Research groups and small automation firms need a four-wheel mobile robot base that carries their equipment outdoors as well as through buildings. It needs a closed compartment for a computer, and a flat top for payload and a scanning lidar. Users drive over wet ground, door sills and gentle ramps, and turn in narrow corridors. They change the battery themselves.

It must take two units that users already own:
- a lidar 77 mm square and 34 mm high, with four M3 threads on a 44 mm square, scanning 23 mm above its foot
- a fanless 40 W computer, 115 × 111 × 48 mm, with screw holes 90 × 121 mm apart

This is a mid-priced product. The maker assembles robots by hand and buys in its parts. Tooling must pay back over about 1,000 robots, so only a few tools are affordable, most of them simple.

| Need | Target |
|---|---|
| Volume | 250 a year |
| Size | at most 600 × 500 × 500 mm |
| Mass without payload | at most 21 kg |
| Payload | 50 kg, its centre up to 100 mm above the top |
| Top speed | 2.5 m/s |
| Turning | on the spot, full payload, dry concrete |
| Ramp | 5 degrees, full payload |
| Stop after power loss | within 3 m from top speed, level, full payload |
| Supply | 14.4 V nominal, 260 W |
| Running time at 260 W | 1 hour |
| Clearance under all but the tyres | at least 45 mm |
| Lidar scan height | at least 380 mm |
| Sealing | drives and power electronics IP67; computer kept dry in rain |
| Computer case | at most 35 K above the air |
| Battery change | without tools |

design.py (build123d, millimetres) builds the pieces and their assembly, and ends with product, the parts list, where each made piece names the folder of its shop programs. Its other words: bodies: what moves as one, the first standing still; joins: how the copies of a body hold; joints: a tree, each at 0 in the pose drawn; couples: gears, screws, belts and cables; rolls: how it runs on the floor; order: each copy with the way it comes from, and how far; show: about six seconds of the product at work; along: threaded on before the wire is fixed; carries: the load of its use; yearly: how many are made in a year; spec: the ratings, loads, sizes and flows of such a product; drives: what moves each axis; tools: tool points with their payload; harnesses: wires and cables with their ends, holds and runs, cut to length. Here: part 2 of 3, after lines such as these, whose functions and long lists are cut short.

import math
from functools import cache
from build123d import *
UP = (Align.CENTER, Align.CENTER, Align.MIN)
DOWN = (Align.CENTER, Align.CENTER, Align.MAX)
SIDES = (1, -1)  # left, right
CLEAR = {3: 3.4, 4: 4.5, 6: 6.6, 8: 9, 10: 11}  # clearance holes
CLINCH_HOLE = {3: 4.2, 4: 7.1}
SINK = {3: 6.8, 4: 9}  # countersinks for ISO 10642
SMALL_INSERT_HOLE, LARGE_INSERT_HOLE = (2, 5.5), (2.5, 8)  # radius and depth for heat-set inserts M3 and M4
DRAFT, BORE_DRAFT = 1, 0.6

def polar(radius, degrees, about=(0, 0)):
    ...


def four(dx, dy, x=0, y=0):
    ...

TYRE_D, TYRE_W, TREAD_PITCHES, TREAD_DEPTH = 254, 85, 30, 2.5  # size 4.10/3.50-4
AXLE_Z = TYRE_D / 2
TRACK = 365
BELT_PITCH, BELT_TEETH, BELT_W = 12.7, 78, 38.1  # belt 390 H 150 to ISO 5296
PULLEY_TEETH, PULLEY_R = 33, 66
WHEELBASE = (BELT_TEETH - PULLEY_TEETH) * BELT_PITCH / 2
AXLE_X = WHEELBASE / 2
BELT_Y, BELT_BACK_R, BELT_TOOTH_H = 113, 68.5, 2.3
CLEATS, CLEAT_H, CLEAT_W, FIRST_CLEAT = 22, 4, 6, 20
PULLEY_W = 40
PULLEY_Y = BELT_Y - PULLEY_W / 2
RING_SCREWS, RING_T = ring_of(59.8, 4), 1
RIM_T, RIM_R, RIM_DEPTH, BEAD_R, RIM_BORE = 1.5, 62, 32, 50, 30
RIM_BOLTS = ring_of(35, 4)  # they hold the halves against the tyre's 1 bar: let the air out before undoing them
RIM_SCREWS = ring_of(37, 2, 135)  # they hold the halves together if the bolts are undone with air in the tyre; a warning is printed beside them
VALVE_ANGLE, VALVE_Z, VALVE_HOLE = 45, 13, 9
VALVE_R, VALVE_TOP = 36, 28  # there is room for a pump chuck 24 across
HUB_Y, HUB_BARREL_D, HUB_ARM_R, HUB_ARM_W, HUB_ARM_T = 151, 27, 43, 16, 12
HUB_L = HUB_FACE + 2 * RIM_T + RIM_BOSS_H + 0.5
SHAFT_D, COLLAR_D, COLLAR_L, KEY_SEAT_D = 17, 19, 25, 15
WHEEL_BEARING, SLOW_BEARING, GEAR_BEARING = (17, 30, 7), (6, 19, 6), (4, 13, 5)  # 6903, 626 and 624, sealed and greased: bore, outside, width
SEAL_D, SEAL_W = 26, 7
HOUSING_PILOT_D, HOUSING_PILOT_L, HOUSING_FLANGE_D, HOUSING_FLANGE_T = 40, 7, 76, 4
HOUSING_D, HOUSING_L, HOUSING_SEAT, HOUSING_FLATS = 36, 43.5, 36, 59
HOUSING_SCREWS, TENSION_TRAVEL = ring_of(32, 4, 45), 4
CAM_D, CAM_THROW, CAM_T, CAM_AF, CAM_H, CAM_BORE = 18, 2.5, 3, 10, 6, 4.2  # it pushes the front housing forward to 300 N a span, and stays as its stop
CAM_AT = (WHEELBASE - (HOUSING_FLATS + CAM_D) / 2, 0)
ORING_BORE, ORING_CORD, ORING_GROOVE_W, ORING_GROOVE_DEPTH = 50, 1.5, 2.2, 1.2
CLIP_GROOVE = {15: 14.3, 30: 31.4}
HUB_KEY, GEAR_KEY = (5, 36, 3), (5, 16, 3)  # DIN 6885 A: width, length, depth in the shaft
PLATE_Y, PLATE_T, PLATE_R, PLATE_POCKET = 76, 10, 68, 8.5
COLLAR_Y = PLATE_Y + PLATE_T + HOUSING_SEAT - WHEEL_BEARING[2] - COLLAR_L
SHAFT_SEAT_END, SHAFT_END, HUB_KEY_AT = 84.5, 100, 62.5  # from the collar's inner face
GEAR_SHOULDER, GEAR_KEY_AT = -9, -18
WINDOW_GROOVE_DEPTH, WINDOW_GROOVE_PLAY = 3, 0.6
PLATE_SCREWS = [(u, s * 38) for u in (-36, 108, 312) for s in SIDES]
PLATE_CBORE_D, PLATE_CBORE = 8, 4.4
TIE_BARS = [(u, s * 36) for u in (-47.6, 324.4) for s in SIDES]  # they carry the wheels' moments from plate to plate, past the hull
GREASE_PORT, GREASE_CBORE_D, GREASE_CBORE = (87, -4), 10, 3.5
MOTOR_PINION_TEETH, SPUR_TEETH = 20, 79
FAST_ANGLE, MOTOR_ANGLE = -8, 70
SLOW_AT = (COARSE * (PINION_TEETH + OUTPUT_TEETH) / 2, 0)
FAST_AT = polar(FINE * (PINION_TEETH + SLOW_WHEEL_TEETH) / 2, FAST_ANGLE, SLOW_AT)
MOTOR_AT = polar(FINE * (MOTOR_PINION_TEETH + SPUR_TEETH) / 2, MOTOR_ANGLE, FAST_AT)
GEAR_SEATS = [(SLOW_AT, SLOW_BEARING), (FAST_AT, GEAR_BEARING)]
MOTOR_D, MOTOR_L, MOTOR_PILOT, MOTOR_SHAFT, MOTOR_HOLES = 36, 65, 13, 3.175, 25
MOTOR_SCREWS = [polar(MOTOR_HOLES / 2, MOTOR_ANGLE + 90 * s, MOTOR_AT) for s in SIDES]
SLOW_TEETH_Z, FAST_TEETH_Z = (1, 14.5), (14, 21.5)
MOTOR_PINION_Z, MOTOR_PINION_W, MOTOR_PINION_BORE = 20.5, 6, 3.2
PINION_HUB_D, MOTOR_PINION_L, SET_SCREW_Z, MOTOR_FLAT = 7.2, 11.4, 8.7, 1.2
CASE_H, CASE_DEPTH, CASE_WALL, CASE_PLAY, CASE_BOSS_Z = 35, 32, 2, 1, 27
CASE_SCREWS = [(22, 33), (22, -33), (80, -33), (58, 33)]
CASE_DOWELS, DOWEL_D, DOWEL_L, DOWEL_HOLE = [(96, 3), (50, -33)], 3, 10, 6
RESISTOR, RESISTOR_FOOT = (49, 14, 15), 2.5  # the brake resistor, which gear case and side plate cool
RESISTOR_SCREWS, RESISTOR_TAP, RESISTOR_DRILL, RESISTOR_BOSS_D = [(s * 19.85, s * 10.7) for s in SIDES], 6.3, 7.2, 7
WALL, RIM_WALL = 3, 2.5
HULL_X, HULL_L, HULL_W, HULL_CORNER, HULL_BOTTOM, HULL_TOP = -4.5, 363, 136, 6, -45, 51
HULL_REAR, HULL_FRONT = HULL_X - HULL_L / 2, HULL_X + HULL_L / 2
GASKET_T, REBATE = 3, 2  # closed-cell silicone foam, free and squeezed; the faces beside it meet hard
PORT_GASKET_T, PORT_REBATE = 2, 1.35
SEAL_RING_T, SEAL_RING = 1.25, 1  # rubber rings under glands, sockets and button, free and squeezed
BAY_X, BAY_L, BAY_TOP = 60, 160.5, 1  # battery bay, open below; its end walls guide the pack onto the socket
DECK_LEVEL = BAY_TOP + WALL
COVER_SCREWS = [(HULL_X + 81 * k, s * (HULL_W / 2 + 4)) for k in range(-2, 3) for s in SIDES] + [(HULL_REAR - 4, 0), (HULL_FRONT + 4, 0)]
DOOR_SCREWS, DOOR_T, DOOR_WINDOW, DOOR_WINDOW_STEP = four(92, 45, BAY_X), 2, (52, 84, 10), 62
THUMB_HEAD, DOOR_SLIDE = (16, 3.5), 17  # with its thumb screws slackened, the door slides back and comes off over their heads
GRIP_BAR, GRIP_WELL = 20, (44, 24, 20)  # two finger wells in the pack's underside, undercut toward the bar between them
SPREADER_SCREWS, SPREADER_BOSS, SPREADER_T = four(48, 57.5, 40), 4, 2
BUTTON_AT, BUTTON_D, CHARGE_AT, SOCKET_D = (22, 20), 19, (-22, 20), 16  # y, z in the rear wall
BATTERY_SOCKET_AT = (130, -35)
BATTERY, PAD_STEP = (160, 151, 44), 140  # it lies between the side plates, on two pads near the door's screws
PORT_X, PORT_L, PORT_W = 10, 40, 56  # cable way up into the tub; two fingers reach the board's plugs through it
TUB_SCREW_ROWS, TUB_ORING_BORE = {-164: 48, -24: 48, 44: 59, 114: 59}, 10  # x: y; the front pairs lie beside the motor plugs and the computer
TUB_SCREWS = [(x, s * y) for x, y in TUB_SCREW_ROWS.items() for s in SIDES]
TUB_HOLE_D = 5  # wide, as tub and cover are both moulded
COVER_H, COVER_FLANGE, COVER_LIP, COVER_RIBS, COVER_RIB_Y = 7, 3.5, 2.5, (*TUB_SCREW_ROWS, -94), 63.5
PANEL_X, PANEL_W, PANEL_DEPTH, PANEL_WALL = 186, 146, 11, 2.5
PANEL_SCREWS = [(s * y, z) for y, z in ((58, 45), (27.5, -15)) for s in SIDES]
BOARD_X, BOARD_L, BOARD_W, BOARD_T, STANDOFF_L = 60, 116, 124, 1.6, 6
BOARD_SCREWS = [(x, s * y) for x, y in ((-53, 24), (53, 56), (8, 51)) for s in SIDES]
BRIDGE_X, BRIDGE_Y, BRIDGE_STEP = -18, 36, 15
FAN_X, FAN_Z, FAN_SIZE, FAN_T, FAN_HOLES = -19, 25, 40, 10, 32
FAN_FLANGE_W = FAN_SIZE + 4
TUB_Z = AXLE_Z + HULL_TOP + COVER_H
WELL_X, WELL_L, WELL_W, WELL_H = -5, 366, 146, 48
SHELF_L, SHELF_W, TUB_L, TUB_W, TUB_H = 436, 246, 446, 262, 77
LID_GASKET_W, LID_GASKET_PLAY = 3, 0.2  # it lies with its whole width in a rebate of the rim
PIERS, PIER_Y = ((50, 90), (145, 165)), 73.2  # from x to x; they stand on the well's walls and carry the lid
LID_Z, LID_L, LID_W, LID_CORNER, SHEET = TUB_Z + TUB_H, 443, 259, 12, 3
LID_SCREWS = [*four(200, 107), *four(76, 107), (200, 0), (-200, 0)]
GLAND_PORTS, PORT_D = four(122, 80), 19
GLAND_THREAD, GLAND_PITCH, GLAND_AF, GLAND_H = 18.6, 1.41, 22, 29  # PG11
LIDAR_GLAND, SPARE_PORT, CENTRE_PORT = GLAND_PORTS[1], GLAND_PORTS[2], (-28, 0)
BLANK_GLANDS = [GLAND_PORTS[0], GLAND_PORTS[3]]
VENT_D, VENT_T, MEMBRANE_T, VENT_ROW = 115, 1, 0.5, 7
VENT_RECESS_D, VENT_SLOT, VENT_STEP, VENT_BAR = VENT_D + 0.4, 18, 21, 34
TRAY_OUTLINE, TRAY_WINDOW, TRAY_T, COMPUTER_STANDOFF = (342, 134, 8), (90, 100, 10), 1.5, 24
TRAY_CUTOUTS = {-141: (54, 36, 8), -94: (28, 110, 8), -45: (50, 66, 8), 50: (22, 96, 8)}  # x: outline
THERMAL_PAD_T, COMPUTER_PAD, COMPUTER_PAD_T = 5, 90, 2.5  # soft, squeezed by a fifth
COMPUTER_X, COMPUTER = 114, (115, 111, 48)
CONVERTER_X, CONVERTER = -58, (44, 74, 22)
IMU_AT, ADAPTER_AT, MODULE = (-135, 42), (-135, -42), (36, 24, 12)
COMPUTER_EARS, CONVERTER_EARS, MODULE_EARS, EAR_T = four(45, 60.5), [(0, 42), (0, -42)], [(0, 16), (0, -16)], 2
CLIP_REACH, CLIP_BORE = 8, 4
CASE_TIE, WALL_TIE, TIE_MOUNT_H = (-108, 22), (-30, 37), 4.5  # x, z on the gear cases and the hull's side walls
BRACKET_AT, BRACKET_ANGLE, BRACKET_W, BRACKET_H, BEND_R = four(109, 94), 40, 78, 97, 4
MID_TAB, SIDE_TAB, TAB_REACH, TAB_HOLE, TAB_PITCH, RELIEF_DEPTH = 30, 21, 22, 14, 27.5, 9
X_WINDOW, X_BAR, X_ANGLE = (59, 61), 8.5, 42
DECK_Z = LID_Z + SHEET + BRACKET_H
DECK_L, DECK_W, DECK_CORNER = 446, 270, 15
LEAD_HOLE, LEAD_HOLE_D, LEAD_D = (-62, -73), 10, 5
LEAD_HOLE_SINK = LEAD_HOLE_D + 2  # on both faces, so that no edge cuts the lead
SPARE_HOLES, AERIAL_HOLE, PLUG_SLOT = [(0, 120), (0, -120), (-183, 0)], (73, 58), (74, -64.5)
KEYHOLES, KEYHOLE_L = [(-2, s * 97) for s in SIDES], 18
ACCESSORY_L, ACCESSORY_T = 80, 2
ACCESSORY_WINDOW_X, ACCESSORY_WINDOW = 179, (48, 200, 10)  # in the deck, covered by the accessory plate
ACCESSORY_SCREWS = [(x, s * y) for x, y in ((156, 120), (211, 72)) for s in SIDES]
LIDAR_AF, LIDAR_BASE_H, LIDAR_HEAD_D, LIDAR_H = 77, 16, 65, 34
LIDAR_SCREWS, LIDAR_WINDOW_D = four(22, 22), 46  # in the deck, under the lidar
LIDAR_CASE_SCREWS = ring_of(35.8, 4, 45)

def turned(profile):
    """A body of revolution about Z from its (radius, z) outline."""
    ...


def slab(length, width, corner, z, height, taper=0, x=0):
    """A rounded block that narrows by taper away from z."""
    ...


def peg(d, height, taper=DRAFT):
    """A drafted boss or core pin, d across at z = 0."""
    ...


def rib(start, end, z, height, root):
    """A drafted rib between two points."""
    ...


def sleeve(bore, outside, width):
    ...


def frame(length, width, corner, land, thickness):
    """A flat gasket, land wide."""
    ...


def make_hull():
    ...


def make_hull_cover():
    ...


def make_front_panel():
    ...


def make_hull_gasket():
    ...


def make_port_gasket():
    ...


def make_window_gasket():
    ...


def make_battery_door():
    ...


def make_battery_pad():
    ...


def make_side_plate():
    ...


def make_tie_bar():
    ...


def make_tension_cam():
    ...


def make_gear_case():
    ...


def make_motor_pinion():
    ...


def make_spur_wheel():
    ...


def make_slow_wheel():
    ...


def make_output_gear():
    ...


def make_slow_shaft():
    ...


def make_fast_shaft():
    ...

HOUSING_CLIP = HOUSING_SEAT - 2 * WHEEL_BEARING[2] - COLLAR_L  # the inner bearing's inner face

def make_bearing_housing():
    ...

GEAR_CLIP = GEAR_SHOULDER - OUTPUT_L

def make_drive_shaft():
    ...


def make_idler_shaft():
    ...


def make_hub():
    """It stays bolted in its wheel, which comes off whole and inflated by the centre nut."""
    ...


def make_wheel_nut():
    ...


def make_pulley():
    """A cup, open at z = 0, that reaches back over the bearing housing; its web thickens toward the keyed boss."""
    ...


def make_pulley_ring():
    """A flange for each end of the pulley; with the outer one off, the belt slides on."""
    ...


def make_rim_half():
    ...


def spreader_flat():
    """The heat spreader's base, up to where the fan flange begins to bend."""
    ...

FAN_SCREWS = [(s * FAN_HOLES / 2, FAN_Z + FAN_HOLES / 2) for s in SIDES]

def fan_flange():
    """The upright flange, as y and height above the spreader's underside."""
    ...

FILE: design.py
def make_heat_spreader():
    with BuildPart() as spreader:
        extrude(spreader_flat(), amount=SPREADER_T, dir=(0, 0, 1))
        with BuildSketch(Plane.XZ):
            with Locations((FAN_X + 2 * SPREADER_T, 2 * SPREADER_T)):
                Circle(2 * SPREADER_T)
                Circle(SPREADER_T, mode=Mode.SUBTRACT)
                Rectangle(2 * SPREADER_T, 2 * SPREADER_T, align=Align.MAX, mode=Mode.INTERSECT)
        extrude(amount=FAN_FLANGE_W / 2, both=True)
        with BuildSketch(Plane.YZ.offset(FAN_X)):
            add(fan_flange())
        extrude(amount=SPREADER_T)
    return spreader.part


def make_control_board():
    with BuildPart() as board:
        with BuildSketch():
            Rectangle(BOARD_L, BOARD_W)
            with Locations(*BOARD_SCREWS):
                Circle(1.6, mode=Mode.SUBTRACT)
        extrude(amount=BOARD_T)
    return board.part


COMPUTER_POSTS = [(COMPUTER_X + x, y) for x, y in COMPUTER_EARS]
TRAY_POSTS = [(CONVERTER_X + x, y) for x, y in CONVERTER_EARS] + [(at[0] + x, at[1] + y) for at in (IMU_AT, ADAPTER_AT) for x, y in MODULE_EARS]
TRAY_CLIPS = [(-42, 52), (-42, -52)]  # posts for the two cable clips


def make_equipment_plate():
    with BuildPart() as tray:
        with BuildSketch():
            with Locations((HULL_X, 0)):
                RectangleRounded(*TRAY_OUTLINE)
            with Locations((PORT_X, 0)):
                RectangleRounded(PORT_L + 4.5, PORT_W + 4.5, 8, mode=Mode.SUBTRACT)
            for x, outline in {COMPUTER_X: TRAY_WINDOW, **TRAY_CUTOUTS}.items():
                with Locations((x, 0)):
                    RectangleRounded(*outline, mode=Mode.SUBTRACT)
            with Locations(*TUB_SCREWS):
                Circle(CLEAR[4] / 2, mode=Mode.SUBTRACT)
            with Locations(*COMPUTER_POSTS, *TRAY_POSTS, *TRAY_CLIPS):
                Circle(CLINCH_HOLE[3] / 2, mode=Mode.SUBTRACT)
        extrude(amount=TRAY_T)
    return tray.part


# Payload tub, lid and deck

def flared(lower, upper):
    """A band between two rounded rectangles, each length, width, corner, z."""
    with BuildPart() as band:
        for *outline, z in (lower, upper):
            with BuildSketch(Plane.XY.offset(z)):
                RectangleRounded(*outline)
        loft(ruled=True)
    return band.part


def lid_outline(grow):
    return LID_L + 2 * grow, LID_W + 2 * grow, LID_CORNER + grow


def tub_outside():
    with BuildPart() as body:
        add(slab(WELL_L + 2, WELL_W + 2, 10, WELL_H, -WELL_H, 1.5, WELL_X))
        fillet(body.faces().sort_by(Axis.Z)[0].edges(), 4)
        add(flared((SHELF_L, SHELF_W, 6, WELL_H), (TUB_L, TUB_W, 10, TUB_H)))
    return body.part


@cache
def make_tub():
    shelf, boss_top = WELL_H + WALL, LID_Z - TUB_Z
    with BuildPart() as tub:
        add(tub_outside())
        with BuildPart(mode=Mode.SUBTRACT) as room:
            add(slab(WELL_L - 3, WELL_W - 3, 7.5, shelf, -WELL_H, 1.5, WELL_X))
            fillet(room.faces().sort_by(Axis.Z)[0].edges(), 1.5)
            add(flared((SHELF_L - 4.5, SHELF_W - 4, 4, shelf), (*lid_outline(-LID_GASKET_W - 2 * LID_GASKET_PLAY), TUB_H - REBATE)))
            add(slab(*lid_outline(0), TUB_H, -REBATE, DRAFT))
            for x, y in LID_SCREWS:  # ribs tie the bosses to the wall
                end = (x, math.copysign(TUB_W / 2, y)) if y else (math.copysign(TUB_L / 2, x), 0)
                add(rib((x, y), end, shelf, 20, 1.8), mode=Mode.SUBTRACT)
        for near, far in PIERS:
            add([rib(a, b, shelf, boss_top - shelf, 2.2) for a, b in zip(four(near, PIER_Y), four(far, PIER_Y))])
        with Locations(*[(x, y, shelf) for x, y in LID_SCREWS]):
            add(peg(9.8, boss_top - shelf))
        with Locations(*[(x, y, boss_top) for x, y in LID_SCREWS]):
            Cylinder(*LARGE_INSERT_HOLE, align=DOWN, mode=Mode.SUBTRACT)
            add(peg(5, shelf - boss_top), mode=Mode.SUBTRACT)
        add(slab(PORT_L + 4.5, PORT_W + 4.5, 8, WALL, -WALL, DRAFT, PORT_X), mode=Mode.SUBTRACT)
        with Locations(*TUB_SCREWS):
            Hole(TUB_HOLE_D / 2, WALL)
    return tub.part


def make_lid_gasket():
    return frame(*lid_outline(-LID_GASKET_PLAY), LID_GASKET_W, GASKET_T)


def bracket_place(x, y):
    """A bracket points at the centre; its two outer tabs, on its +y side, face the robot's middle line."""
    return Pos(x, y) * Rot(0, 0, math.copysign(BRACKET_ANGLE, x * y) + (180 if y > 0 else 0))


TAB_HOLES = [(-TAB_PITCH, TAB_HOLE), (0, -TAB_HOLE), (TAB_PITCH, TAB_HOLE)]
BRACKET_SCREWS = [tuple((bracket_place(*at) * Pos(x, y)).position)[:2] for at in BRACKET_AT for x, y in TAB_HOLES]
STACKING_HOLES = [tuple((bracket_place(*at) * Pos(x, -y)).position)[:2] for at in BRACKET_AT for x, y in TAB_HOLES]  # for the next level


def lid_flat():
    with BuildSketch() as flat:
        RectangleRounded(LID_L, LID_W, LID_CORNER)
        with BuildSketch(mode=Mode.SUBTRACT) as vents:  # two openings under the vent disc
            Circle(VENT_D / 2 - 8)
            Rectangle(VENT_D, VENT_BAR, mode=Mode.SUBTRACT)
            fillet(vents.vertices(), 4)
        for places, d in (([*GLAND_PORTS, CENTRE_PORT], PORT_D), (BRACKET_SCREWS + LID_SCREWS, CLEAR[4])):
            with Locations(*places):
                Circle(d / 2, mode=Mode.SUBTRACT)
    return flat.sketch


def make_lid():
    with BuildPart() as lid:
        extrude(lid_flat(), amount=SHEET, dir=(0, 0, 1))
        with Locations((0, 0, SHEET)):
            Hole(VENT_RECESS_D / 2, VENT_T + MEMBRANE_T)
            with Locations(*LID_SCREWS):
                CounterSinkHole(CLEAR[4] / 2, SINK[4] / 2, counter_sink_angle=90)
    return lid.part


def make_vent_disc():
    slots = [(VENT_STEP * (column + row % 2 / 2), VENT_ROW * row) for row in range(-7, 8) for column in range(-3, 3)]
    fits = lambda x, y: math.hypot(abs(x) + VENT_SLOT / 2, y) < VENT_D / 2 - 2 and math.hypot(max(abs(x - CENTRE_PORT[0]) - VENT_SLOT / 2, 0), y) > PORT_D / 2 + 2
    with BuildPart() as disc:
        with BuildSketch():
            Circle(VENT_D / 2)
            with Locations(CENTRE_PORT):
                Circle(PORT_D / 2, mode=Mode.SUBTRACT)
            with Locations(*[at for at in slots if fits(*at)]):
                SlotOverall(VENT_SLOT, VENT_T, mode=Mode.SUBTRACT)
        extrude(amount=VENT_T)
    return disc.part


def x_windows():
    """The four triangles of a bracket, about its middle."""
    with BuildSketch() as windows:
        Rectangle(*X_WINDOW)
        for side in SIDES:
            Rectangle(X_BAR, BRACKET_H, rotation=side * X_ANGLE, mode=Mode.SUBTRACT)
        fillet(windows.vertices(), 1.5)
    return windows.sketch


TABS = [(-(BRACKET_W - SIDE_TAB) / 2, SIDE_TAB, 1), (0, MID_TAB, -1), ((BRACKET_W - SIDE_TAB) / 2, SIDE_TAB, 1)]  # middle, width, way
WEB_H = BRACKET_H - 2 * (BEND_R + SHEET)


def bracket_web():
    relief = BRACKET_W / 2 - SIDE_TAB - MID_TAB / 2
    with BuildSketch() as web:
        Rectangle(BRACKET_W, WEB_H)
        add(x_windows(), mode=Mode.SUBTRACT)
        with Locations(*four((MID_TAB + relief) / 2, BRACKET_H / 2)):
            SlotOverall(2 * RELIEF_DEPTH, relief, rotation=90, mode=Mode.SUBTRACT)
    return web.sketch


def make_x_bracket():
    """Origin in the middle of the web, which lies in XZ."""
    with BuildPart() as bracket:
        with BuildSketch(Plane.XZ):
            add(bracket_web())
        extrude(amount=SHEET / 2, both=True)
        for x, width, way in TABS:
            with BuildSketch(Plane.YZ.offset(x)):
                with Locations((way * (SHEET / 2 + BEND_R), WEB_H / 2)):
                    Circle(BEND_R + SHEET)
                    Circle(BEND_R, mode=Mode.SUBTRACT)
                    Rectangle(BEND_R + SHEET, BEND_R + SHEET, align=(Align.MAX if way > 0 else Align.MIN, Align.MIN), mode=Mode.INTERSECT)
                with Locations((way * (TAB_REACH + SHEET / 2 + BEND_R) / 2, (BRACKET_H - SHEET) / 2)):
                    Rectangle(TAB_REACH - SHEET / 2 - BEND_R, SHEET)
                mirror(about=Plane.XZ)
            extrude(amount=width / 2, both=True)
        for z, size in ((-BRACKET_H / 2, 4), (BRACKET_H / 2, 3)):
            with Locations(*[(x, y, z) for x, y in TAB_HOLES]):
                Hole(CLINCH_HOLE[size] / 2, SHEET)
    return bracket.part


def deck_flat():
    with BuildSketch() as flat:
        RectangleRounded(DECK_L, DECK_W, DECK_CORNER)
        for places, d in ((BRACKET_SCREWS + LIDAR_SCREWS, CLEAR[3]), (STACKING_HOLES + SPARE_HOLES, CLEAR[4]),
                          ([(0, 0)], LIDAR_WINDOW_D), ([LEAD_HOLE], LEAD_HOLE_D), ([AERIAL_HOLE], 14), (KEYHOLES, 9)):
            with Locations(*places):
                Circle(d / 2, mode=Mode.SUBTRACT)
        with Locations(*KEYHOLES), Locations((KEYHOLE_L / 3, 0)):
            SlotOverall(KEYHOLE_L, CLEAR[4], mode=Mode.SUBTRACT)
        with Locations((ACCESSORY_WINDOW_X, 0)):
            RectangleRounded(*ACCESSORY_WINDOW, mode=Mode.SUBTRACT)
        with Locations(PLUG_SLOT):
            SlotOverall(37, 12, rotation=45, mode=Mode.SUBTRACT)
    return flat.sketch


def make_deck():
    with BuildPart() as deck:
        extrude(deck_flat(), amount=SHEET, dir=(0, 0, 1))
        with Locations(*[(x, y, SHEET) for x, y in BRACKET_SCREWS]):
            CounterSinkHole(CLEAR[3] / 2, SINK[3] / 2, counter_sink_angle=90)
        with Locations((*LEAD_HOLE, SHEET), Location((*LEAD_HOLE, 0), (180, 0, 0))):
            CounterSinkHole(LEAD_HOLE_D / 2, LEAD_HOLE_SINK / 2, counter_sink_angle=90)
        with Locations(*ACCESSORY_SCREWS):
            Hole(1.5)
    return deck.part


def make_accessory_plate():
    with BuildPart() as plate:
        with BuildSketch() as flat:
            with Locations(((DECK_L - ACCESSORY_L) / 2, 0)):
                Rectangle(ACCESSORY_L, DECK_W)
            fillet(flat.vertices().group_by(Axis.X)[-1], DECK_CORNER)
            with Locations(*ACCESSORY_SCREWS):
                Circle(CLEAR[3] / 2, mode=Mode.SUBTRACT)
        extrude(amount=ACCESSORY_T)
    return plate.part


# Bought units, modelled to their outside sizes

TYRE_LIP = (RIM_R + 0.5, RIM_DEPTH - 1.4)  # where the side wall leaves the rim


def tyre_section(crown, shoulder, side):
    """The tyre's outline with so much taken off at crown, shoulder and side wall."""
    r, w = TYRE_D / 2 - crown, TYRE_W / 2 - side
    edge, flank = (r - 4, 22), (106 - shoulder / 2, 39 - shoulder)
    with BuildSketch() as section:
        with BuildLine():
            ThreePointArc((edge[0], -edge[1]), (r, 0), edge)
            for s in SIDES:
                flip = lambda p: (p[0], s * p[1])
                ThreePointArc(flip(edge), flip((116.5 - shoulder * 0.8, 32.5 - shoulder * 0.8)), flip(flank))
                ThreePointArc(flip(flank), flip((87, w)), flip(TYRE_LIP))
            Line(TYRE_LIP, (TYRE_LIP[0], -TYRE_LIP[1]))
        make_face()
    return section.sketch


def tyre_air(inset):
    """The room inside the casing."""
    foot, flank = (BEAD_R + inset, 17.5 - inset), (96 - inset / 3, 36 - inset)
    with BuildSketch() as air:
        with BuildLine():
            ThreePointArc((flank[0], -flank[1]), (119 - inset, 0), flank)
            for s in SIDES:
                ThreePointArc((flank[0], s * flank[1]), (72 + inset / 3, s * (32.5 - inset)), (foot[0], s * foot[1]))
            Line(foot, (foot[0], -foot[1]))
        make_face()
    return air.sketch


def make_tyre():
    step = 360 / TREAD_PITCHES
    start = Plane.XZ.rotated((0, 0, -step / 2))
    with BuildPart() as pitch:  # one pitch of the tread: centre block, saw-edged blocks, shoulder blocks
        with BuildSketch(Plane.YZ.offset(100)):
            Polygon((-11, -3), (-7, -6.5), (7, -6.5), (11, -3), (11, 3), (7, 6.5), (-7, 6.5), (-11, 3), align=None)
            Rectangle(14, 1.6, mode=Mode.SUBTRACT)
        extrude(amount=30)
        for s in SIDES:
            with BuildSketch(Plane.YZ.rotated((0, 0, s * step / 2)).offset(100)):
                Polygon((-11, 9), (11, 9), (11, 21), (7.5, 25.5), (4, 23), (0.5, 25.5), (-4, 23), (-7.5, 25.5), (-11, 21), align=None)
                Polygon((-11, 15), (1, 15), (1, 9), (2.6, 9), (2.6, 16.6), (-11, 16.6), align=None, mode=Mode.SUBTRACT)
                mirror(about=Plane.XZ)
            extrude(amount=30)
            with BuildSketch(Plane.XY.offset(s * 27)):
                Polygon((94, -8), (114, -9.5), (118, -5), (116.5, 0), (118, 5), (114, 9.5), (94, 8), align=None)
            extrude(amount=s * 20)
        with BuildSketch(start):
            add(tyre_section(0, 0, 0))
            with Locations(*[(r, s * z) for r, z in ((101, 40.7), (108.5, 38.1)) for s in SIDES]):
                Circle(0.9, mode=Mode.SUBTRACT)  # two rings across the shoulder blocks
        revolve(axis=Axis.Z, revolution_arc=step, mode=Mode.INTERSECT)
        with BuildSketch(start):  # casing and beads
            add(tyre_section(TREAD_DEPTH, TREAD_DEPTH, 0.3))
            bead = [(BEAD_R, 21.7), (BEAD_R + 1, 24.4), (BEAD_R + 3, 26.1), TYRE_LIP]
            Polygon(*[(r, -z) for r, z in bead], *bead[::-1], align=None)
        revolve(axis=Axis.Z, revolution_arc=step)
        with BuildSketch(Plane.XZ.rotated((0, 0, -step))):
            add(tyre_air(0))
        revolve(axis=Axis.Z, revolution_arc=2 * step, mode=Mode.SUBTRACT)
    ends = pitch.faces().filter_by(GeomType.PLANE).sort_by(SortBy.AREA)[-2:]
    skin = [face for face in pitch.faces() if face not in ends]
    return Solid(Shell([Rot(0, 0, k * step) * face for k in range(TREAD_PITCHES) for face in skin]))


def make_inner_tube():
    with BuildPart() as tube:
        with BuildSketch(Plane.XZ):
            add(tyre_air(0))
            add(tyre_air(1.2), mode=Mode.SUBTRACT)
        revolve(axis=Axis.Z)
        with Locations(Rot(0, 0, VALVE_ANGLE)):  # bent valve
            with Locations(Location((BEAD_R + 0.8, 0, VALVE_Z), (0, 90, 0))):
                Cylinder(3.5, BEAD_R + 1 - VALVE_R, align=DOWN)
            with Locations((VALVE_R, 0, VALVE_TOP)):
                Cylinder(4, VALVE_TOP - VALVE_Z + 4.5, align=DOWN)
    return tube.part


def belt_point(run, radius, pitch_radius):
    """The point at that radius, so far along the belt from the top of the rear pulley, as measured on pitch_radius."""
    half = WHEELBASE + math.pi * pitch_radius
    if run % (2 * half) >= half:
        x, y = belt_point(run % (2 * half) - half, radius, pitch_radius)
        return WHEELBASE - x, -y
    run %= 2 * half
    return (run, radius) if run < WHEELBASE else polar(radius, 90 - math.degrees((run - WHEELBASE) / pitch_radius), (WHEELBASE, 0))


def make_cleated_belt():
    pitch_r = PULLEY_TEETH * BELT_PITCH / (2 * math.pi)
    tooth = [(-3.1, 0), (-2.4, 1.8), (-1.7, BELT_TOOTH_H), (1.7, BELT_TOOTH_H), (2.4, 1.8), (3.1, 0)]
    inside = [belt_point((k - PULLEY_TEETH / 4) * BELT_PITCH + u, PULLEY_R + 0.1 - h, pitch_r) for k in range(BELT_TEETH) for u, h in tooth]
    spacing = 2 * (WHEELBASE + math.pi * BELT_BACK_R) / CLEATS
    cleat = [(-CLEAT_W / 2, -0.5), (CLEAT_W / 2, -0.5), (CLEAT_W / 4, CLEAT_H), (-CLEAT_W / 4, CLEAT_H)]
    with BuildPart() as belt:
        with BuildSketch():
            with Locations((WHEELBASE / 2, 0)):
                SlotCenterToCenter(WHEELBASE, 2 * BELT_BACK_R)
            for k in range(CLEATS):
                Polygon(*[belt_point(FIRST_CLEAT + k * spacing + u, BELT_BACK_R + h, BELT_BACK_R) for u, h in cleat], align=None)
            Polygon(*inside[::-1], align=None, mode=Mode.SUBTRACT)
        extrude(amount=BELT_W / 2, both=True)
    return belt.part


def make_motor_stator():
    """Mounting face at z = 0, shaft toward -z."""
    r = MOTOR_D / 2
    with BuildPart() as stator:
        add(turned([(1.65, -2), (MOTOR_PILOT / 2 - 0.02, -2), (MOTOR_PILOT / 2 - 0.02, 0), (r, 0), (r, MOTOR_L - 1), (r - 1, MOTOR_L), (0, MOTOR_L), (0, MOTOR_L - 2),
                    (1.65, MOTOR_L - 2), (1.65, MOTOR_L - 10.9), (7.4, MOTOR_L - 10.9), (7.4, 7.9), (1.65, 7.9)]))
        for z in range(12, MOTOR_L - 20, 5):  # cooling grooves
            add(turned([(r - 1, z), (r, z), (r, z + 2), (r - 1, z + 2)]), mode=Mode.SUBTRACT)
        with GridLocations(0, MOTOR_HOLES, 1, 2):
            Hole(1.5, 6)
    return stator.part


def make_motor_rotor():
    r = MOTOR_SHAFT / 2
    with BuildPart() as rotor:
        add(turned([(0, -15), (r - 0.3, -15), (r, -14.7), (r, 8), (7, 8), (7, MOTOR_L - 11), (r, MOTOR_L - 11), (r, MOTOR_L - 3), (0, MOTOR_L - 3)]))
        with Locations((MOTOR_FLAT, 0, -3)):
            Box(r, MOTOR_SHAFT, 12, align=(Align.MIN, Align.CENTER, Align.MAX), mode=Mode.SUBTRACT)
    return rotor.part


def make_lidar_base():
    with BuildPart() as base:
        with BuildSketch() as outline:
            Rectangle(LIDAR_AF, LIDAR_AF)
            Rectangle(LIDAR_AF + 2, LIDAR_AF + 2, rotation=45, mode=Mode.INTERSECT)
            fillet(outline.vertices(), 12)
        extrude(amount=LIDAR_BASE_H)
        chamfer(base.faces().sort_by(Axis.Z)[-1].edges(), 1.2)
        for angle in (45, 135):  # a dip at each corner
            with BuildSketch(Plane.XZ.rotated((0, 0, angle))):
                Polygon((-9, LIDAR_BASE_H - 4), (9, LIDAR_BASE_H - 4), (14, LIDAR_BASE_H), (-14, LIDAR_BASE_H), align=None)
            extrude(amount=LIDAR_AF, both=True, mode=Mode.SUBTRACT)
        with Locations((0, 0, LIDAR_BASE_H)):
            CounterBoreHole(10.05, LIDAR_HEAD_D / 2 + 0.5, 5, 12)
        with Locations(*LIDAR_SCREWS):
            Hole(1.5, 6)
        with Locations(*[(x, y, LIDAR_BASE_H - 4) for x, y in LIDAR_CASE_SCREWS]):  # a sunk case screw in each dip
            Hole(1.75, 1.5)
            add(hexagon(1.5, -2.5, 1), mode=Mode.SUBTRACT)
    return base.part


def make_lidar_head():
    r, foot = LIDAR_HEAD_D / 2, LIDAR_BASE_H - 4.5
    with BuildPart() as head:
        add(turned([(0, 4.05), (10, 4.05), (10, foot), (r, foot), (r, LIDAR_H - 2), (r - 1.5, LIDAR_H - 0.5), (1, LIDAR_H), (1, LIDAR_H - 0.5), (0, LIDAR_H - 0.5)]))
        with BuildSketch(Plane.XZ.rotated((0, 0, -30))):  # optical window
            with Locations((r, LIDAR_H - 11)):
                Rectangle(1.6, 14)
        revolve(axis=Axis.Z, revolution_arc=60, mode=Mode.SUBTRACT)
    return head.part


def make_battery():
    with BuildPart() as pack:
        add(slab(*BATTERY[:2], 6, 0, BATTERY[2]))
        chamfer(pack.faces().sort_by(Axis.Z)[-1].edges(), 2)
        with Locations((BATTERY_SOCKET_AT[0] - BAY_X, BATTERY_SOCKET_AT[1], BATTERY[2])):
            CounterBoreHole(6, 11, 4, 12)  # its connector, which slides over the hull's socket
        with BuildSketch(Plane.YZ):
            near, far, depth = GRIP_BAR / 2, GRIP_BAR / 2 + GRIP_WELL[1], GRIP_WELL[2]
            Polygon((near, 0), (far, 0), (far, depth), (near - 4, depth), (near - 4, 6), (near, 4), align=None)
            mirror(about=Plane.YZ)
        extrude(amount=GRIP_WELL[0] / 2, both=True, mode=Mode.SUBTRACT)
    return pack.part


def make_brake_resistor():
    length, width, height = RESISTOR
    with BuildPart() as resistor:
        Box(*RESISTOR, align=UP)
        with Locations(*[(0, s * width / 2, z) for s in SIDES for z in (6, 9, 12)]):
            Box(length, 2, 1.5, mode=Mode.SUBTRACT)  # fins
        with Locations(*RESISTOR_SCREWS):
            Box(9, 8, RESISTOR_FOOT, align=UP)
            Hole(1.6)
    return resistor.part


def eared_box(size, ears):
    """A cased electronic unit with screw ears at its foot."""
    with BuildPart() as unit:
        add(slab(*size[:2], min(size) / 5, 0, size[2]))
        with BuildSketch():
            with Locations(*[(x, 0) for x, y in ears if y > 0]):
                SlotCenterToCenter(2 * abs(ears[0][1]), 9, rotation=90)
        extrude(amount=EAR_T)
        with Locations(*ears):
            Hole(CLEAR[3] / 2)
    return unit.part


COMPUTER_PORTS = {"power": (-20, 14), "base": (8, 30), "imu": (32, 14), "lidar": (-38, 14)}  # y, z on its rear face


def make_computer():
    with BuildPart() as computer:
        add(eared_box(COMPUTER, COMPUTER_EARS))
        with BuildSketch(Plane.YZ.offset(-COMPUTER[0] / 2)):
            with Locations(*[at for name, at in COMPUTER_PORTS.items() if name != "power"]):
                Rectangle(12.5, 5.1)  # USB-A sockets
            with Locations(COMPUTER_PORTS["power"]):
                Circle(3)  # 5.5 x 2.5 barrel socket
        extrude(amount=12.5, mode=Mode.SUBTRACT)
    return computer.part


def make_converter():
    with BuildPart() as converter:
        add(eared_box(CONVERTER, CONVERTER_EARS))
        with Locations((0, 0, CONVERTER[2])), GridLocations(0, 7, 1, 9):
            Box(CONVERTER[0], 4, 4, align=DOWN, mode=Mode.SUBTRACT)  # fins
    return converter.part


def make_sensor_module():
    return eared_box(MODULE, MODULE_EARS)


def make_fan():
    with BuildPart() as fan:
        with BuildSketch():
            RectangleRounded(FAN_SIZE, FAN_SIZE, 3)
            Circle(FAN_SIZE / 2 - 1, mode=Mode.SUBTRACT)
            with GridLocations(FAN_HOLES, FAN_HOLES, 2, 2):
                Circle(CLEAR[3] / 2, mode=Mode.SUBTRACT)
        extrude(amount=FAN_T)
        with Locations((0, 0, FAN_T)):
            Cylinder(10, FAN_T - 1, align=DOWN)
            with PolarLocations(0, 2, angular_range=180):
                Box(FAN_SIZE - 1, 2, 1, align=DOWN)
        with Locations((0, 0, FAN_T / 2)), PolarLocations(13.5, 7):
            Box(9, 8, 0.8, rotation=(40, 0, 0))
    return fan.part


def hexagon(across, z, height):
    with BuildPart() as body:
        with BuildSketch(Plane.XY.offset(z)):
            RegularPolygon(across / 2, 6, major_radius=False)
        extrude(amount=height)
    return body.part


GLAND_TAIL, GLAND_BORE = 7, 11.4


def make_gland():
    """Body and dome nut as one; the lid's top is at z = 0."""
    r, dome = GLAND_THREAD / 2, GLAND_AF / 2 - 0.1
    with BuildPart() as gland:
        add(turned([(0, -GLAND_TAIL), (r - 0.7, -GLAND_TAIL), (r, 0.7 - GLAND_TAIL), (r, 10), (dome, 10), (dome, GLAND_H), (0, GLAND_H)]))
        fillet(gland.edges().sort_by(Axis.Z)[-1], 4)
        add([hexagon(GLAND_AF, SEAL_RING, 5), hexagon(GLAND_AF, 9, 14)])
        Hole(GLAND_BORE / 2)
    return gland.part


def gland_insert(bore):
    """The seal as the dome nut leaves it, closed on the lead or on a blanking pin."""
    return turned([(bore / 2, 14), (GLAND_BORE / 2, 14), (GLAND_BORE / 2, GLAND_H - 2), (bore / 2, GLAND_H - 2)])


def make_port_plug():
    """Its flange is bonded under the lid, at z = 0."""
    r = PORT_D / 2 - 0.2
    return turned([(0, -2), (14, -2), (14, 0), (r, 0), (r, 1.5), (r - 1.5, 1.5), (r - 1.5, 0), (0, 0)])


def make_vent_membrane():
    with BuildPart() as membrane:
        Cylinder(VENT_D / 2, MEMBRANE_T, align=UP)
        with Locations(CENTRE_PORT):
            Hole(PORT_D / 2)
    return membrane.part


def panel_nut(thread, across, height):
    with BuildPart() as nut:
        add(hexagon(across, 0, height))
        Hole(thread / 2)
    return nut.part


def panel_part(thread, thread_l, tail, depth, front):
    """A button or socket with its head on z = 0 and its barrel and terminals below; front is the head's outline."""
    return turned([(0, -depth), (tail / 2, -depth), (tail / 2, -thread_l), (thread / 2, -thread_l), (thread / 2, 0), (front[0][0], 0), *front])


BUTTON_HEAD, BUTTON_THREAD_L, BUTTON_DEPTH, BUTTON_TAB, BUTTON_TAB_STEP = 22, 16, 30, 7, 4.75
SOCKET_HEAD, SOCKET_THREAD_L, SOCKET_DEPTH, SOCKET_FACE = 20, 15, 19, 4
PLUG_THREAD, PLUG_REACH = 12, 8.5  # M12 x 1, T-coded, to IEC 61076-2-111
BATTERY_SOCKET_THREAD_L, BATTERY_SOCKET_DEPTH = 10, 13


def make_power_button():
    r = BUTTON_HEAD / 2
    with BuildPart() as button:
        add(panel_part(BUTTON_D, BUTTON_THREAD_L, BUTTON_D - 2, BUTTON_DEPTH, [(r, 1.2), (r - 0.8, 2), (7.5, 2), (7.5, 1), (7.25, 1), (7.25, 2.3), (0, 2.3)]))
        with Locations((0, 0, -BUTTON_DEPTH)), GridLocations(0, BUTTON_TAB_STEP, 1, 3):
            Box(2.8, 0.5, BUTTON_TAB, align=DOWN)
    return button.part


def make_charge_socket():
    floor = SOCKET_FACE - PLUG_REACH - 0.5
    return panel_part(SOCKET_D, SOCKET_THREAD_L, 7, SOCKET_DEPTH, [(SOCKET_HEAD / 2, SOCKET_FACE), (PLUG_THREAD / 2, SOCKET_FACE), (PLUG_THREAD / 2, floor), (4.2, floor), (4.2, 3.5), (0, 3.5)])


def make_battery_socket():
    return panel_part(SOCKET_D, BATTERY_SOCKET_THREAD_L, SOCKET_D - 2, BATTERY_SOCKET_DEPTH, [(SOCKET_HEAD / 2, 2), (6, 2), (6, 9), (5, 10), (0, 10)])


def make_cable_clip():
    """A nylon P-clip: screw at the origin, cable along X."""
    with BuildPart() as clip:
        with BuildSketch(Plane.YZ):
            with Locations((CLIP_REACH, CLIP_BORE / 2 + 1)):
                Circle(CLIP_BORE / 2 + 1)
            with Locations((-4, 0)):
                Rectangle(CLIP_REACH + 4, EAR_T, align=Align.MIN)
            with Locations((CLIP_REACH, CLIP_BORE / 2 + 1)):
                Circle(CLIP_BORE / 2, mode=Mode.SUBTRACT)
        extrude(amount=4, both=True)
        Hole(CLEAR[3] / 2)
    return clip.part


def make_tie_mount():
    """Self-adhesive; the tie passes under its bridge along Y."""
    with BuildPart() as mount:
        add([slab(19, 19, 2, 0, 1.5), slab(9, 5, 1, 1.5, TIE_MOUNT_H - 1.5)])
        with Locations((0, 0, 1.5)):
            Box(4.5, 5, 1.8, align=UP, mode=Mode.SUBTRACT)
    return mount.part


def make_loop_plug():
    """It seals the charge socket and closes the stop loop; with the charger in its place the drives stay off."""
    return turned([(0, 0), (4.35, 0), (4.35, -PLUG_REACH), (PLUG_THREAD / 2, -PLUG_REACH), (PLUG_THREAD / 2, 0), (7.5, 0), (7.5, 9), (6.5, 10), (0, 10)])


# Standard parts

def bearing_rings(bore, outside, width):
    split = bore + 0.32 * (outside - bore)
    return sleeve(bore, split, width), sleeve(split + 0.1, outside, width)


def make_shaft_seal():
    """Its open side, toward +z, faces the weather."""
    r, outer = SHAFT_D / 2, SEAL_D / 2
    return turned([(outer, 0), (outer, SEAL_W - 0.7), (outer - 0.4, SEAL_W), (outer - 1.5, SEAL_W), (outer - 1.5, 2), (r + 2.1, 2), (r + 2.1, 6.5), (r + 1.5, 6.5), (r - 0.2, 5), (r + 1.4, 2), (r + 1.5, 0)])


def make_gear_circlip():
    """DIN 471, sprung into its groove."""
    inner, lug, back, hole, wide, gap = CLIP_GROOVE[KEY_SEAT_D] / 2, 3.6, 2.2, 1.7, 3.4, 3.3
    across = (gap + wide) / 2
    with BuildPart() as ring:
        with BuildSketch() as flat:
            with Locations((0, 0.2 * back)):
                Circle(inner + 0.8 * back)
            with Locations((-across, -0.6 * inner), (across, -0.6 * inner)):
                Rectangle(wide, inner + lug, align=(Align.CENTER, Align.MAX))
            Circle(inner + lug, mode=Mode.INTERSECT)
            Circle(inner, mode=Mode.SUBTRACT)
            Rectangle(gap, inner + 2 * lug, align=(Align.CENTER, Align.MAX), mode=Mode.SUBTRACT)
            fillet(flat.vertices(), 0.15 * back)
            with Locations(*[(s * across, -math.sqrt((inner + lug - hole) ** 2 - across ** 2)) for s in SIDES]):
                Circle(hole / 2, mode=Mode.SUBTRACT)
        extrude(amount=1)
    return ring.part


def make_bore_circlip():
    """DIN 472, sprung into its groove."""
    outer, lug, back, hole, gap = CLIP_GROOVE[WHEEL_BEARING[1]] / 2, 4.8, 3, 2, 6
    reach, across = outer - lug + hole, gap / 2 + hole
    turn = math.asin(across / reach)
    with BuildPart() as ring:
        with BuildSketch() as flat:
            Circle(outer + back)
            with Locations((0, -0.2 * back)):
                Circle(outer - 0.8 * back, mode=Mode.SUBTRACT)
            with Locations(Rot(0, 0, math.degrees(turn))), Locations((-gap / 4, -outer)):
                Rectangle(2 * hole + gap / 2, 2 * lug)
            mirror(about=Plane.YZ)
            Circle(outer, mode=Mode.INTERSECT)
            Rectangle(gap, 2 * outer, align=(Align.CENTER, Align.MAX), mode=Mode.SUBTRACT)
            fillet(flat.vertices(), 0.2 * back)
            with Locations(*[(s * across, -reach * math.cos(turn)) for s in SIDES]):
                Circle(hole / 2, mode=Mode.SUBTRACT)
        extrude(amount=1.2)
    return ring.part


def o_ring(bore, cord=ORING_CORD):
    with BuildPart() as ring:
        Torus((bore + cord) / 2, cord / 2)
    return ring.part


def parallel_key(width, length, _depth):
    with BuildPart() as key:
        with BuildSketch():
            SlotOverall(length, width)
        extrude(amount=width)
    return key.part

def screw(d, length, head, socket, top):
    with BuildPart() as body:
        add(turned([(0, -length), (0.38 * d, -length), (d / 2, 0.12 * d - length), *head, (0, top)]))
        add(hexagon(socket, top - 0.4 * d, 0.4 * d), mode=Mode.SUBTRACT)
    return body.part


def cap_screw(d, length):
    r, key = {3: (2.75, 2.5), 4: (3.5, 3), 6: (5, 5)}[d]
    return screw(d, length, [(d / 2, 0), (r, 0), (r, 0.9 * d), (r - 0.1 * d, d)], key, d)


def button_screw(d, length):
    return screw(d, length, [(d / 2, 0), (0.95 * d, 0), (0.95 * d, 0.08 * d), (0.86 * d, 0.22 * d), (0.42 * d, 0.55 * d)], d / 2 + 0.5, 0.55 * d)


def sunk_screw(d, length):
    return screw(d, length, [(d / 2, -0.62 * d), (1.12 * d, 0)], d / 2 + 0.5, 0)


LID_RING, LID_RING_Z, FOOT_RING, FOOT_RING_Z = (4.4, 1), -1.22, (4.5, 1.5), 0.6  # each sealing screw has an O-ring in a groove under its head


def make_lid_screw():
    return screw(4, 10, [(2, -2.48), (2.45, -2.03), (1.9, -1.45), (2.8, -0.55), (3.37, -1.11), (4.48, 0)], 2.5, 0)


def make_foot_screw():
    return screw(4, 6, [(2, 1.2), (3.9, 1.2), (3.9, 0), (4.7, 0), (4.7, 2), (3, 3.2)], 2.5, 3.2)


def make_set_screw():
    return screw(3, 3, [(1.5, 0)], 1.5, 0)


def make_thumb_screw():
    """DIN 653; its rim is knurled"""
    r, height = THUMB_HEAD[0] / 2, THUMB_HEAD[1]
    return turned([(0, -8), (1.5, -8), (2, -7.5), (2, 0), (r - 0.4, 0), (r, 0.4), (r, height - 0.4), (r - 0.4, height), (0, height)])


def make_rim_bolt():
    with BuildPart() as bolt:
        add([turned([(0, -16), (3.4, -16), (4, -15.4), (4, 0), (0, 0)]), hexagon(13, 0, 5.3)])
        add(turned([(6.3, 5.3), (8, 5.3), (8, 4.3)]), mode=Mode.SUBTRACT)
    return bolt.part


def insert(d, length):
    return sleeve(d, d + 1, -length)


def make_clinch_nut():
    shank = CLINCH_HOLE[3] / 2
    return turned([(1.5, -0.9), (shank, -0.9), (shank, 0), (3.15, 0), (3.15, 1.5), (1.5, 1.5)])


def make_dowel():
    r = DOWEL_D / 2
    return turned([(0, 0), (r - 0.3, 0), (r, 0.3), (r, DOWEL_L - 0.3), (r - 0.3, DOWEL_L), (0, DOWEL_L)])


# Where things stand

FLIP = Rot(180, 0, 0)
HULL = Pos(0, 0, AXLE_Z)
COVER = HULL * Pos(0, 0, HULL_TOP)
MODULES = [Pos(-AXLE_X, s * PLATE_Y, AXLE_Z) * Rot(90 * s, 0, 0) for s in SIDES]  # the right drive module is the left one turned over
MOTORS = [m * Pos(*MOTOR_AT, CASE_H) * Rot(0, 0, MOTOR_ANGLE) for m in MODULES]
AXLES = [Pos(x, 0, AXLE_Z) * Rot(-90 * s, 0, 0) for x, s in four(AXLE_X, 1)]  # left rear, right rear, left front, right front; z outward
HOUSINGS = [a * Pos(0, 0, PLATE_Y + PLATE_T) for a in AXLES]
FRONT_WHEEL_TURN = -2.5 * 360 / PULLEY_TEETH
WHEELS = [a * Rot(0, 0, FRONT_WHEEL_TURN * (k > 1)) for k, a in enumerate(AXLES)]
SHAFTS = [w * Pos(0, 0, COLLAR_Y) for w in WHEELS]
TYRES = [w * Pos(0, 0, TRACK / 2) for w in WHEELS]
PULLEYS = [w * Pos(0, 0, PULLEY_Y) for w in WHEELS]
RINGS = [p * face for p in PULLEYS for face in (FLIP, Pos(0, 0, PULLEY_W))]
WHEEL_BEARINGS = [s * Pos(0, 0, z) for s in SHAFTS for z in (-WHEEL_BEARING[2], COLLAR_L)]
SLOW_BEARINGS, GEAR_BEARINGS = [[m * Pos(*at, z) for m in MODULES for z in (-size[2], CASE_BOSS_Z)] for at, size in GEAR_SEATS]
GREASE_PLUGS = [m * Pos(*GREASE_PORT, GREASE_CBORE - PLATE_T) * FLIP for m in MODULES]
CAMS = [m * Pos(*CAM_AT, -PLATE_T) * FLIP for m in MODULES]
PANEL_BOSSES = [HULL * Pos(PANEL_X, y, z) * Rot(0, 90, 0) for y, z in PANEL_SCREWS]
BUTTON, CHARGE = [HULL * Pos(HULL_REAR - SEAL_RING, *at) * Rot(0, -90, 0) for at in (BUTTON_AT, CHARGE_AT)]
BATTERY_SOCKET = HULL * Pos(*BATTERY_SOCKET_AT, BAY_TOP - SEAL_RING) * FLIP
SPREADER_Z = AXLE_Z + DECK_LEVEL + SPREADER_BOSS
SPREADER = Pos(0, 0, SPREADER_Z)
FAN_BOLTS = [SPREADER * Pos(FAN_X, y, z) * Rot(0, -90, 0) for y, z in FAN_SCREWS]
WALL_Y = HULL_W / 2 - RIM_WALL - (HULL_TOP - WALL_TIE[1]) * math.tan(math.radians(BORE_DRAFT))
TIE_MOUNTS = [HULL * Pos(x, s * y, z) * Rot((90 - lean) * s, 0, 0) for (x, z), y, lean in ((CASE_TIE, PLATE_Y - CASE_H, 0), (WALL_TIE, WALL_Y, BORE_DRAFT)) for s in SIDES]
TRAY_Z = TUB_Z + WALL
TRAY = Pos(0, 0, TRAY_Z)
LID_TOP, DECK_TOP = LID_Z + SHEET, DECK_Z + SHEET
BRACKETS = [Pos(0, 0, LID_TOP + BRACKET_H / 2) * bracket_place(*at) for at in BRACKET_AT]
GLANDS = [Pos(*at, LID_TOP) * Rot(0, 0, math.copysign(BRACKET_ANGLE, at[0] * at[1])) for at in (LIDAR_GLAND, *BLANK_GLANDS)]

if __name__ == "__main__":
    side_plate, gear_case, window_gasket = make_side_plate(), make_gear_case(), make_window_gasket()
    motor_pinion, spur_wheel, output_gear, slow_shaft, fast_shaft = make_motor_pinion(), make_spur_wheel(), make_output_gear(), make_slow_shaft(), make_fast_shaft()
    stator, rotor, belt = make_motor_stator(), make_motor_rotor(), make_cleated_belt()
    housing, drive_shaft, idler_shaft = make_bearing_housing(), make_drive_shaft(), make_idler_shaft()
    hub, wheel_nut, pulley, pulley_ring = make_hub(), make_wheel_nut(), make_pulley(), make_pulley_ring()
    slow_wheel, tie_bar, tension_cam, resistor = make_slow_wheel(), make_tie_bar(), make_tension_cam(), make_brake_resistor()
    rim_half, tyre, inner_tube, rim_bolt = make_rim_half(), make_tyre(), make_inner_tube(), make_rim_bolt()
    x_bracket, gland, port_plug, module = make_x_bracket(), make_gland(), make_port_plug(), make_sensor_module()
    wheel_inner, wheel_outer = bearing_rings(*WHEEL_BEARING)
    slow_inner, slow_outer = bearing_rings(*SLOW_BEARING)
    gear_inner, gear_outer = bearing_rings(*GEAR_BEARING)
    m3x6, m3x8, m4x10, m4x12 = button_screw(3, 6), cap_screw(3, 8), button_screw(4, 10), cap_screw(4, 12)
    insert_m3, insert_m4, clinch_m3 = insert(3, 4), insert(4, 6), make_clinch_nut()
    flush_nut, standoff = sleeve(4, CLINCH_HOLE[4], SHEET), sleeve(3, CLINCH_HOLE[3], STANDOFF_L)  # their heads sink flush into the sheet
    thumb_screw, deck_screw, case_screw, tie_screw = make_thumb_screw(), sunk_screw(3, 8), cap_screw(3, 40), cap_screw(4, 16)
    lid_screw, lid_ring, foot_screw, foot_ring = make_lid_screw(), o_ring(*LID_RING), make_foot_screw(), o_ring(*FOOT_RING)

    assembly = Compound(children=[
        HULL * make_hull(),  # Hull-1
        COVER * make_hull_cover(),  # Hull cover-1
        COVER * Pos(HULL_X, 0, -REBATE) * make_hull_gasket(),  # Hull gasket-1
        *[COVER * Pos(*at) * insert_m3 for at in COVER_SCREWS],  # Cover insert
        *[COVER * Pos(*at, COVER_FLANGE) * m3x8 for at in COVER_SCREWS],  # Cover screw
        HULL * Pos(PANEL_X, 0, 0) * make_front_panel(),  # Front panel-1
        *[at * insert_m3 for at in PANEL_BOSSES],  # Panel insert
        *[at * Pos(0, 0, PANEL_WALL) * m3x6 for at in PANEL_BOSSES],  # Panel screw
        *[m * side_plate for m in MODULES],  # Side plate
        *[m * Pos(0, 0, -WINDOW_GROOVE_DEPTH) * window_gasket for m in MODULES],  # Window gasket
        *[m * Pos(*at) * FLIP * insert_m4 for m in MODULES for at in PLATE_SCREWS],  # Plate insert
        *[m * Pos(*at, PLATE_CBORE - PLATE_T) * FLIP * m4x12 for m in MODULES for at in PLATE_SCREWS],  # Plate screw
        *[MODULES[0] * Pos(*at) * Rot(0, 0, 30) * tie_bar for at in TIE_BARS],  # Tie bar
        *[m * Pos(*at, PLATE_CBORE - PLATE_T) * FLIP * tie_screw for m in MODULES for at in TIE_BARS],  # Tie bar screw
        *[at * foot_screw for at in GREASE_PLUGS],  # Grease plug
        *[at * Pos(0, 0, FOOT_RING_Z) * foot_ring for at in GREASE_PLUGS],  # Grease plug seal
        *[m * gear_case for m in MODULES],  # Gear case
        *[m * Pos(*at, -DOWEL_L / 2) * make_dowel() for m in MODULES for at in CASE_DOWELS],  # Dowel
        *[m * Pos(*at, CASE_H) * case_screw for m in MODULES for at in CASE_SCREWS],  # Case screw
        *[m * Pos(0, 0, CASE_H) * resistor for m in MODULES],  # Brake resistor
        *[m * Pos(*at, CASE_H + RESISTOR_FOOT) * m3x8 for m in MODULES for at in RESISTOR_SCREWS],  # Resistor screw
        *[m * stator for m in MOTORS],  # Motor stator
        *[m * rotor for m in MOTORS],  # Motor rotor
        *[m * Pos(*at, CASE_DEPTH) * FLIP * m3x8 for m in MODULES for at in MOTOR_SCREWS],  # Motor screw
        *[m * Pos(0, 0, MOTOR_PINION_Z - CASE_H) * motor_pinion for m in MOTORS],  # Motor pinion
        *[m * Pos(MOTOR_FLAT + 3, 0, MOTOR_PINION_Z + SET_SCREW_Z - CASE_H) * Rot(0, 90, 0) * make_set_screw() for m in MOTORS],  # Set screw
        *[m * Pos(*FAST_AT) * Rot(0, 0, FAST_ANGLE) * fast_shaft for m in MODULES],  # Fast shaft
        *[m * Pos(*SLOW_AT) * slow_shaft for m in MODULES],  # Slow shaft
        *[m * Pos(*SLOW_AT, SLOW_TEETH_Z[1]) * Rot(0, 0, FAST_ANGLE) * slow_wheel for m in MODULES],  # Slow wheel
        *[m * Pos(*FAST_AT, FAST_TEETH_Z[1]) * Rot(0, 0, MOTOR_ANGLE + 180 / SPUR_TEETH) * spur_wheel for m in MODULES],  # Spur wheel
        *[at * slow_inner for at in SLOW_BEARINGS],  # Slow bearing inner
        *[at * slow_outer for at in SLOW_BEARINGS],  # Slow bearing outer
        *[at * gear_inner for at in GEAR_BEARINGS],  # Gear bearing inner
        *[at * gear_outer for at in GEAR_BEARINGS],  # Gear bearing outer
        *[s * Pos(0, 0, GEAR_CLIP) * output_gear for s in SHAFTS[:2]],  # Output gear
        *[s * Pos(KEY_SEAT_D / 2 - GEAR_KEY[2], 0, GEAR_KEY_AT) * Rot(0, 90, 0) * parallel_key(*GEAR_KEY) for s in SHAFTS[:2]],  # Gear key
        *[s * Pos(0, 0, GEAR_CLIP - 1) * make_gear_circlip() for s in SHAFTS[:2]],  # Gear circlip
        *[h * housing for h in HOUSINGS],  # Bearing housing
        *[h * Pos(*at, HOUSING_FLANGE_T) * m4x10 for h in HOUSINGS for at in HOUSING_SCREWS],  # Housing screw
        *[at * tension_cam for at in CAMS],  # Tension cam
        *[at * Pos(0, 0, CAM_H) * button_screw(4, 12) for at in CAMS],  # Cam screw
        *[h * Pos(0, 0, ORING_GROOVE_DEPTH / 2) * o_ring(ORING_BORE) for h in HOUSINGS],  # O-ring
        *[h * Pos(0, 0, HOUSING_CLIP - 1.2) * make_bore_circlip() for h in HOUSINGS],  # Bore circlip
        *[h * Pos(0, 0, HOUSING_L - SEAL_W) * make_shaft_seal() for h in HOUSINGS],  # Shaft seal
        *[at * wheel_inner for at in WHEEL_BEARINGS],  # Wheel bearing inner
        *[at * wheel_outer for at in WHEEL_BEARINGS],  # Wheel bearing outer
        *[s * drive_shaft for s in SHAFTS[:2]],  # Drive shaft
        *[s * idler_shaft for s in SHAFTS[2:]],  # Idler shaft
        *[s * Pos(KEY_SEAT_D / 2 - HUB_KEY[2], 0, HUB_KEY_AT) * Rot(0, 90, 0) * parallel_key(*HUB_KEY) for s in SHAFTS],  # Hub key
        *[w * Pos(0, 0, HUB_Y) * hub for w in WHEELS],  # Hub
        *[w * Pos(0, 0, HUB_Y + HUB_L) * wheel_nut for w in WHEELS],  # Wheel nut
        *[p * pulley for p in PULLEYS],  # Pulley
        *[at * pulley_ring for at in RINGS],  # Pulley ring
        *[ring * Pos(*at, RING_T) * m3x6 for ring in RINGS for at in RING_SCREWS],  # Ring screw
        *[Pos(-AXLE_X, s * BELT_Y, AXLE_Z) * Rot(90, 0, 0) * belt for s in SIDES],  # Cleated belt
        *[t * half * rim_half for t in TYRES for half in (Rot(0, 0, 2 * VALVE_ANGLE) * FLIP, Pos())],  # Rim half
        *[t * Pos(*at, RIM_T) * rim_bolt for t in TYRES for at in RIM_BOLTS],  # Rim bolt
        *[t * Pos(*at, RIM_T) * cap_screw(6, 10) for t in TYRES for at in RIM_SCREWS],  # Rim screw
        *[t * Pos(*at, -RIM_T) * FLIP * panel_nut(6, 10, 5.2) for t in TYRES for at in RIM_SCREWS],  # Rim nut
        *[t * tyre for t in TYRES],  # Tyre
        *[t * inner_tube for t in TYRES],  # Inner tube
        HULL * Pos(BAY_X, 0, BAY_TOP - BATTERY[2]) * make_battery(),  # Battery-1
        *[HULL * Pos(BAY_X + s * PAD_STEP / 2, 0, HULL_BOTTOM) * make_battery_pad() for s in SIDES],  # Battery pad
        HULL * Pos(0, 0, HULL_BOTTOM - DOOR_T) * make_battery_door(),  # Battery door-1
        *[HULL * Pos(*at, HULL_BOTTOM) * FLIP * insert_m4 for at in DOOR_SCREWS],  # Door insert
        *[HULL * Pos(*at, HULL_BOTTOM - DOOR_T) * FLIP * thumb_screw for at in DOOR_SCREWS],  # Door screw
        BATTERY_SOCKET * make_battery_socket(),  # Battery socket-1
        CHARGE * make_charge_socket(),  # Charge socket-1
        *[at * FLIP * sleeve(SOCKET_D, SOCKET_HEAD, SEAL_RING_T) for at in (BATTERY_SOCKET, CHARGE)],  # Socket seal
        *[at * Pos(0, 0, -SEAL_RING - WALL) * FLIP * panel_nut(SOCKET_D, 19, 3) for at in (BATTERY_SOCKET, CHARGE)],  # Socket nut
        CHARGE * Pos(0, 0, SOCKET_FACE) * make_loop_plug(),  # Loop plug-1
        *[at * make_tie_mount() for at in TIE_MOUNTS],  # Tie mount
        BUTTON * make_power_button(),  # Power button-1
        BUTTON * FLIP * sleeve(BUTTON_D, BUTTON_HEAD, SEAL_RING_T),  # Button seal-1
        BUTTON * Pos(0, 0, -SEAL_RING - WALL) * FLIP * panel_nut(BUTTON_D, 22, 3),  # Button nut-1
        SPREADER * make_heat_spreader(),  # Heat spreader-1
        *[SPREADER * Pos(*at) * insert_m3 for at in SPREADER_SCREWS],  # Spreader insert
        *[SPREADER * Pos(*at, SPREADER_T) * m3x6 for at in SPREADER_SCREWS],  # Spreader screw
        *[SPREADER * Pos(BOARD_X + x, y) * standoff for x, y in BOARD_SCREWS],  # Board standoff
        *[SPREADER * Pos(BOARD_X + BRIDGE_X, s * BRIDGE_Y, SPREADER_T) * slab(3 * BRIDGE_STEP - 2, 18, 1, 0, THERMAL_PAD_T) for s in SIDES],  # Gap pad
        SPREADER * Pos(BOARD_X, 0, STANDOFF_L) * make_control_board(),  # Control board-1
        *[SPREADER * Pos(BOARD_X + x, y, STANDOFF_L + BOARD_T) * m3x6 for x, y in BOARD_SCREWS],  # Board screw
        SPREADER * Pos(FAN_X + SPREADER_T, 0, FAN_Z) * Rot(0, 90, 0) * make_fan(),  # Fan-1
        *[at * clinch_m3 for at in FAN_BOLTS],  # Fan nut
        *[at * Pos(0, 0, -SPREADER_T - FAN_T) * FLIP * cap_screw(3, 14) for at in FAN_BOLTS],  # Fan screw
        Pos(PORT_X, 0, TUB_Z - PORT_REBATE) * make_port_gasket(),  # Port gasket-1
        *[Pos(*at, TUB_Z - ORING_GROOVE_DEPTH / 2) * o_ring(TUB_ORING_BORE) for at in TUB_SCREWS],  # Tub O-ring
        Pos(0, 0, TUB_Z) * make_tub(),  # Tub-1
        *[Pos(*at, TUB_Z) * insert_m4 for at in TUB_SCREWS],  # Tub insert
        *[TRAY * Pos(*at, TRAY_T) * m4x10 for at in TUB_SCREWS],  # Tub screw
        TRAY * make_equipment_plate(),  # Equipment plate-1
        *[TRAY * Pos(*at) * sleeve(3, CLINCH_HOLE[3], COMPUTER_STANDOFF) for at in COMPUTER_POSTS],  # Computer standoff
        *[TRAY * Pos(*at) * standoff for at in TRAY_POSTS + TRAY_CLIPS],  # Unit standoff
        *[TRAY * Pos(*at, COMPUTER_STANDOFF + EAR_T) * m3x6 for at in COMPUTER_POSTS],  # Computer screw
        *[TRAY * Pos(*at, STANDOFF_L + EAR_T) * m3x6 for at in TRAY_POSTS + TRAY_CLIPS],  # Unit screw
        *[TRAY * Pos(x, y, STANDOFF_L) * Rot(0, 0, 180 * (y < 0)) * make_cable_clip() for x, y in TRAY_CLIPS],  # Cable clip
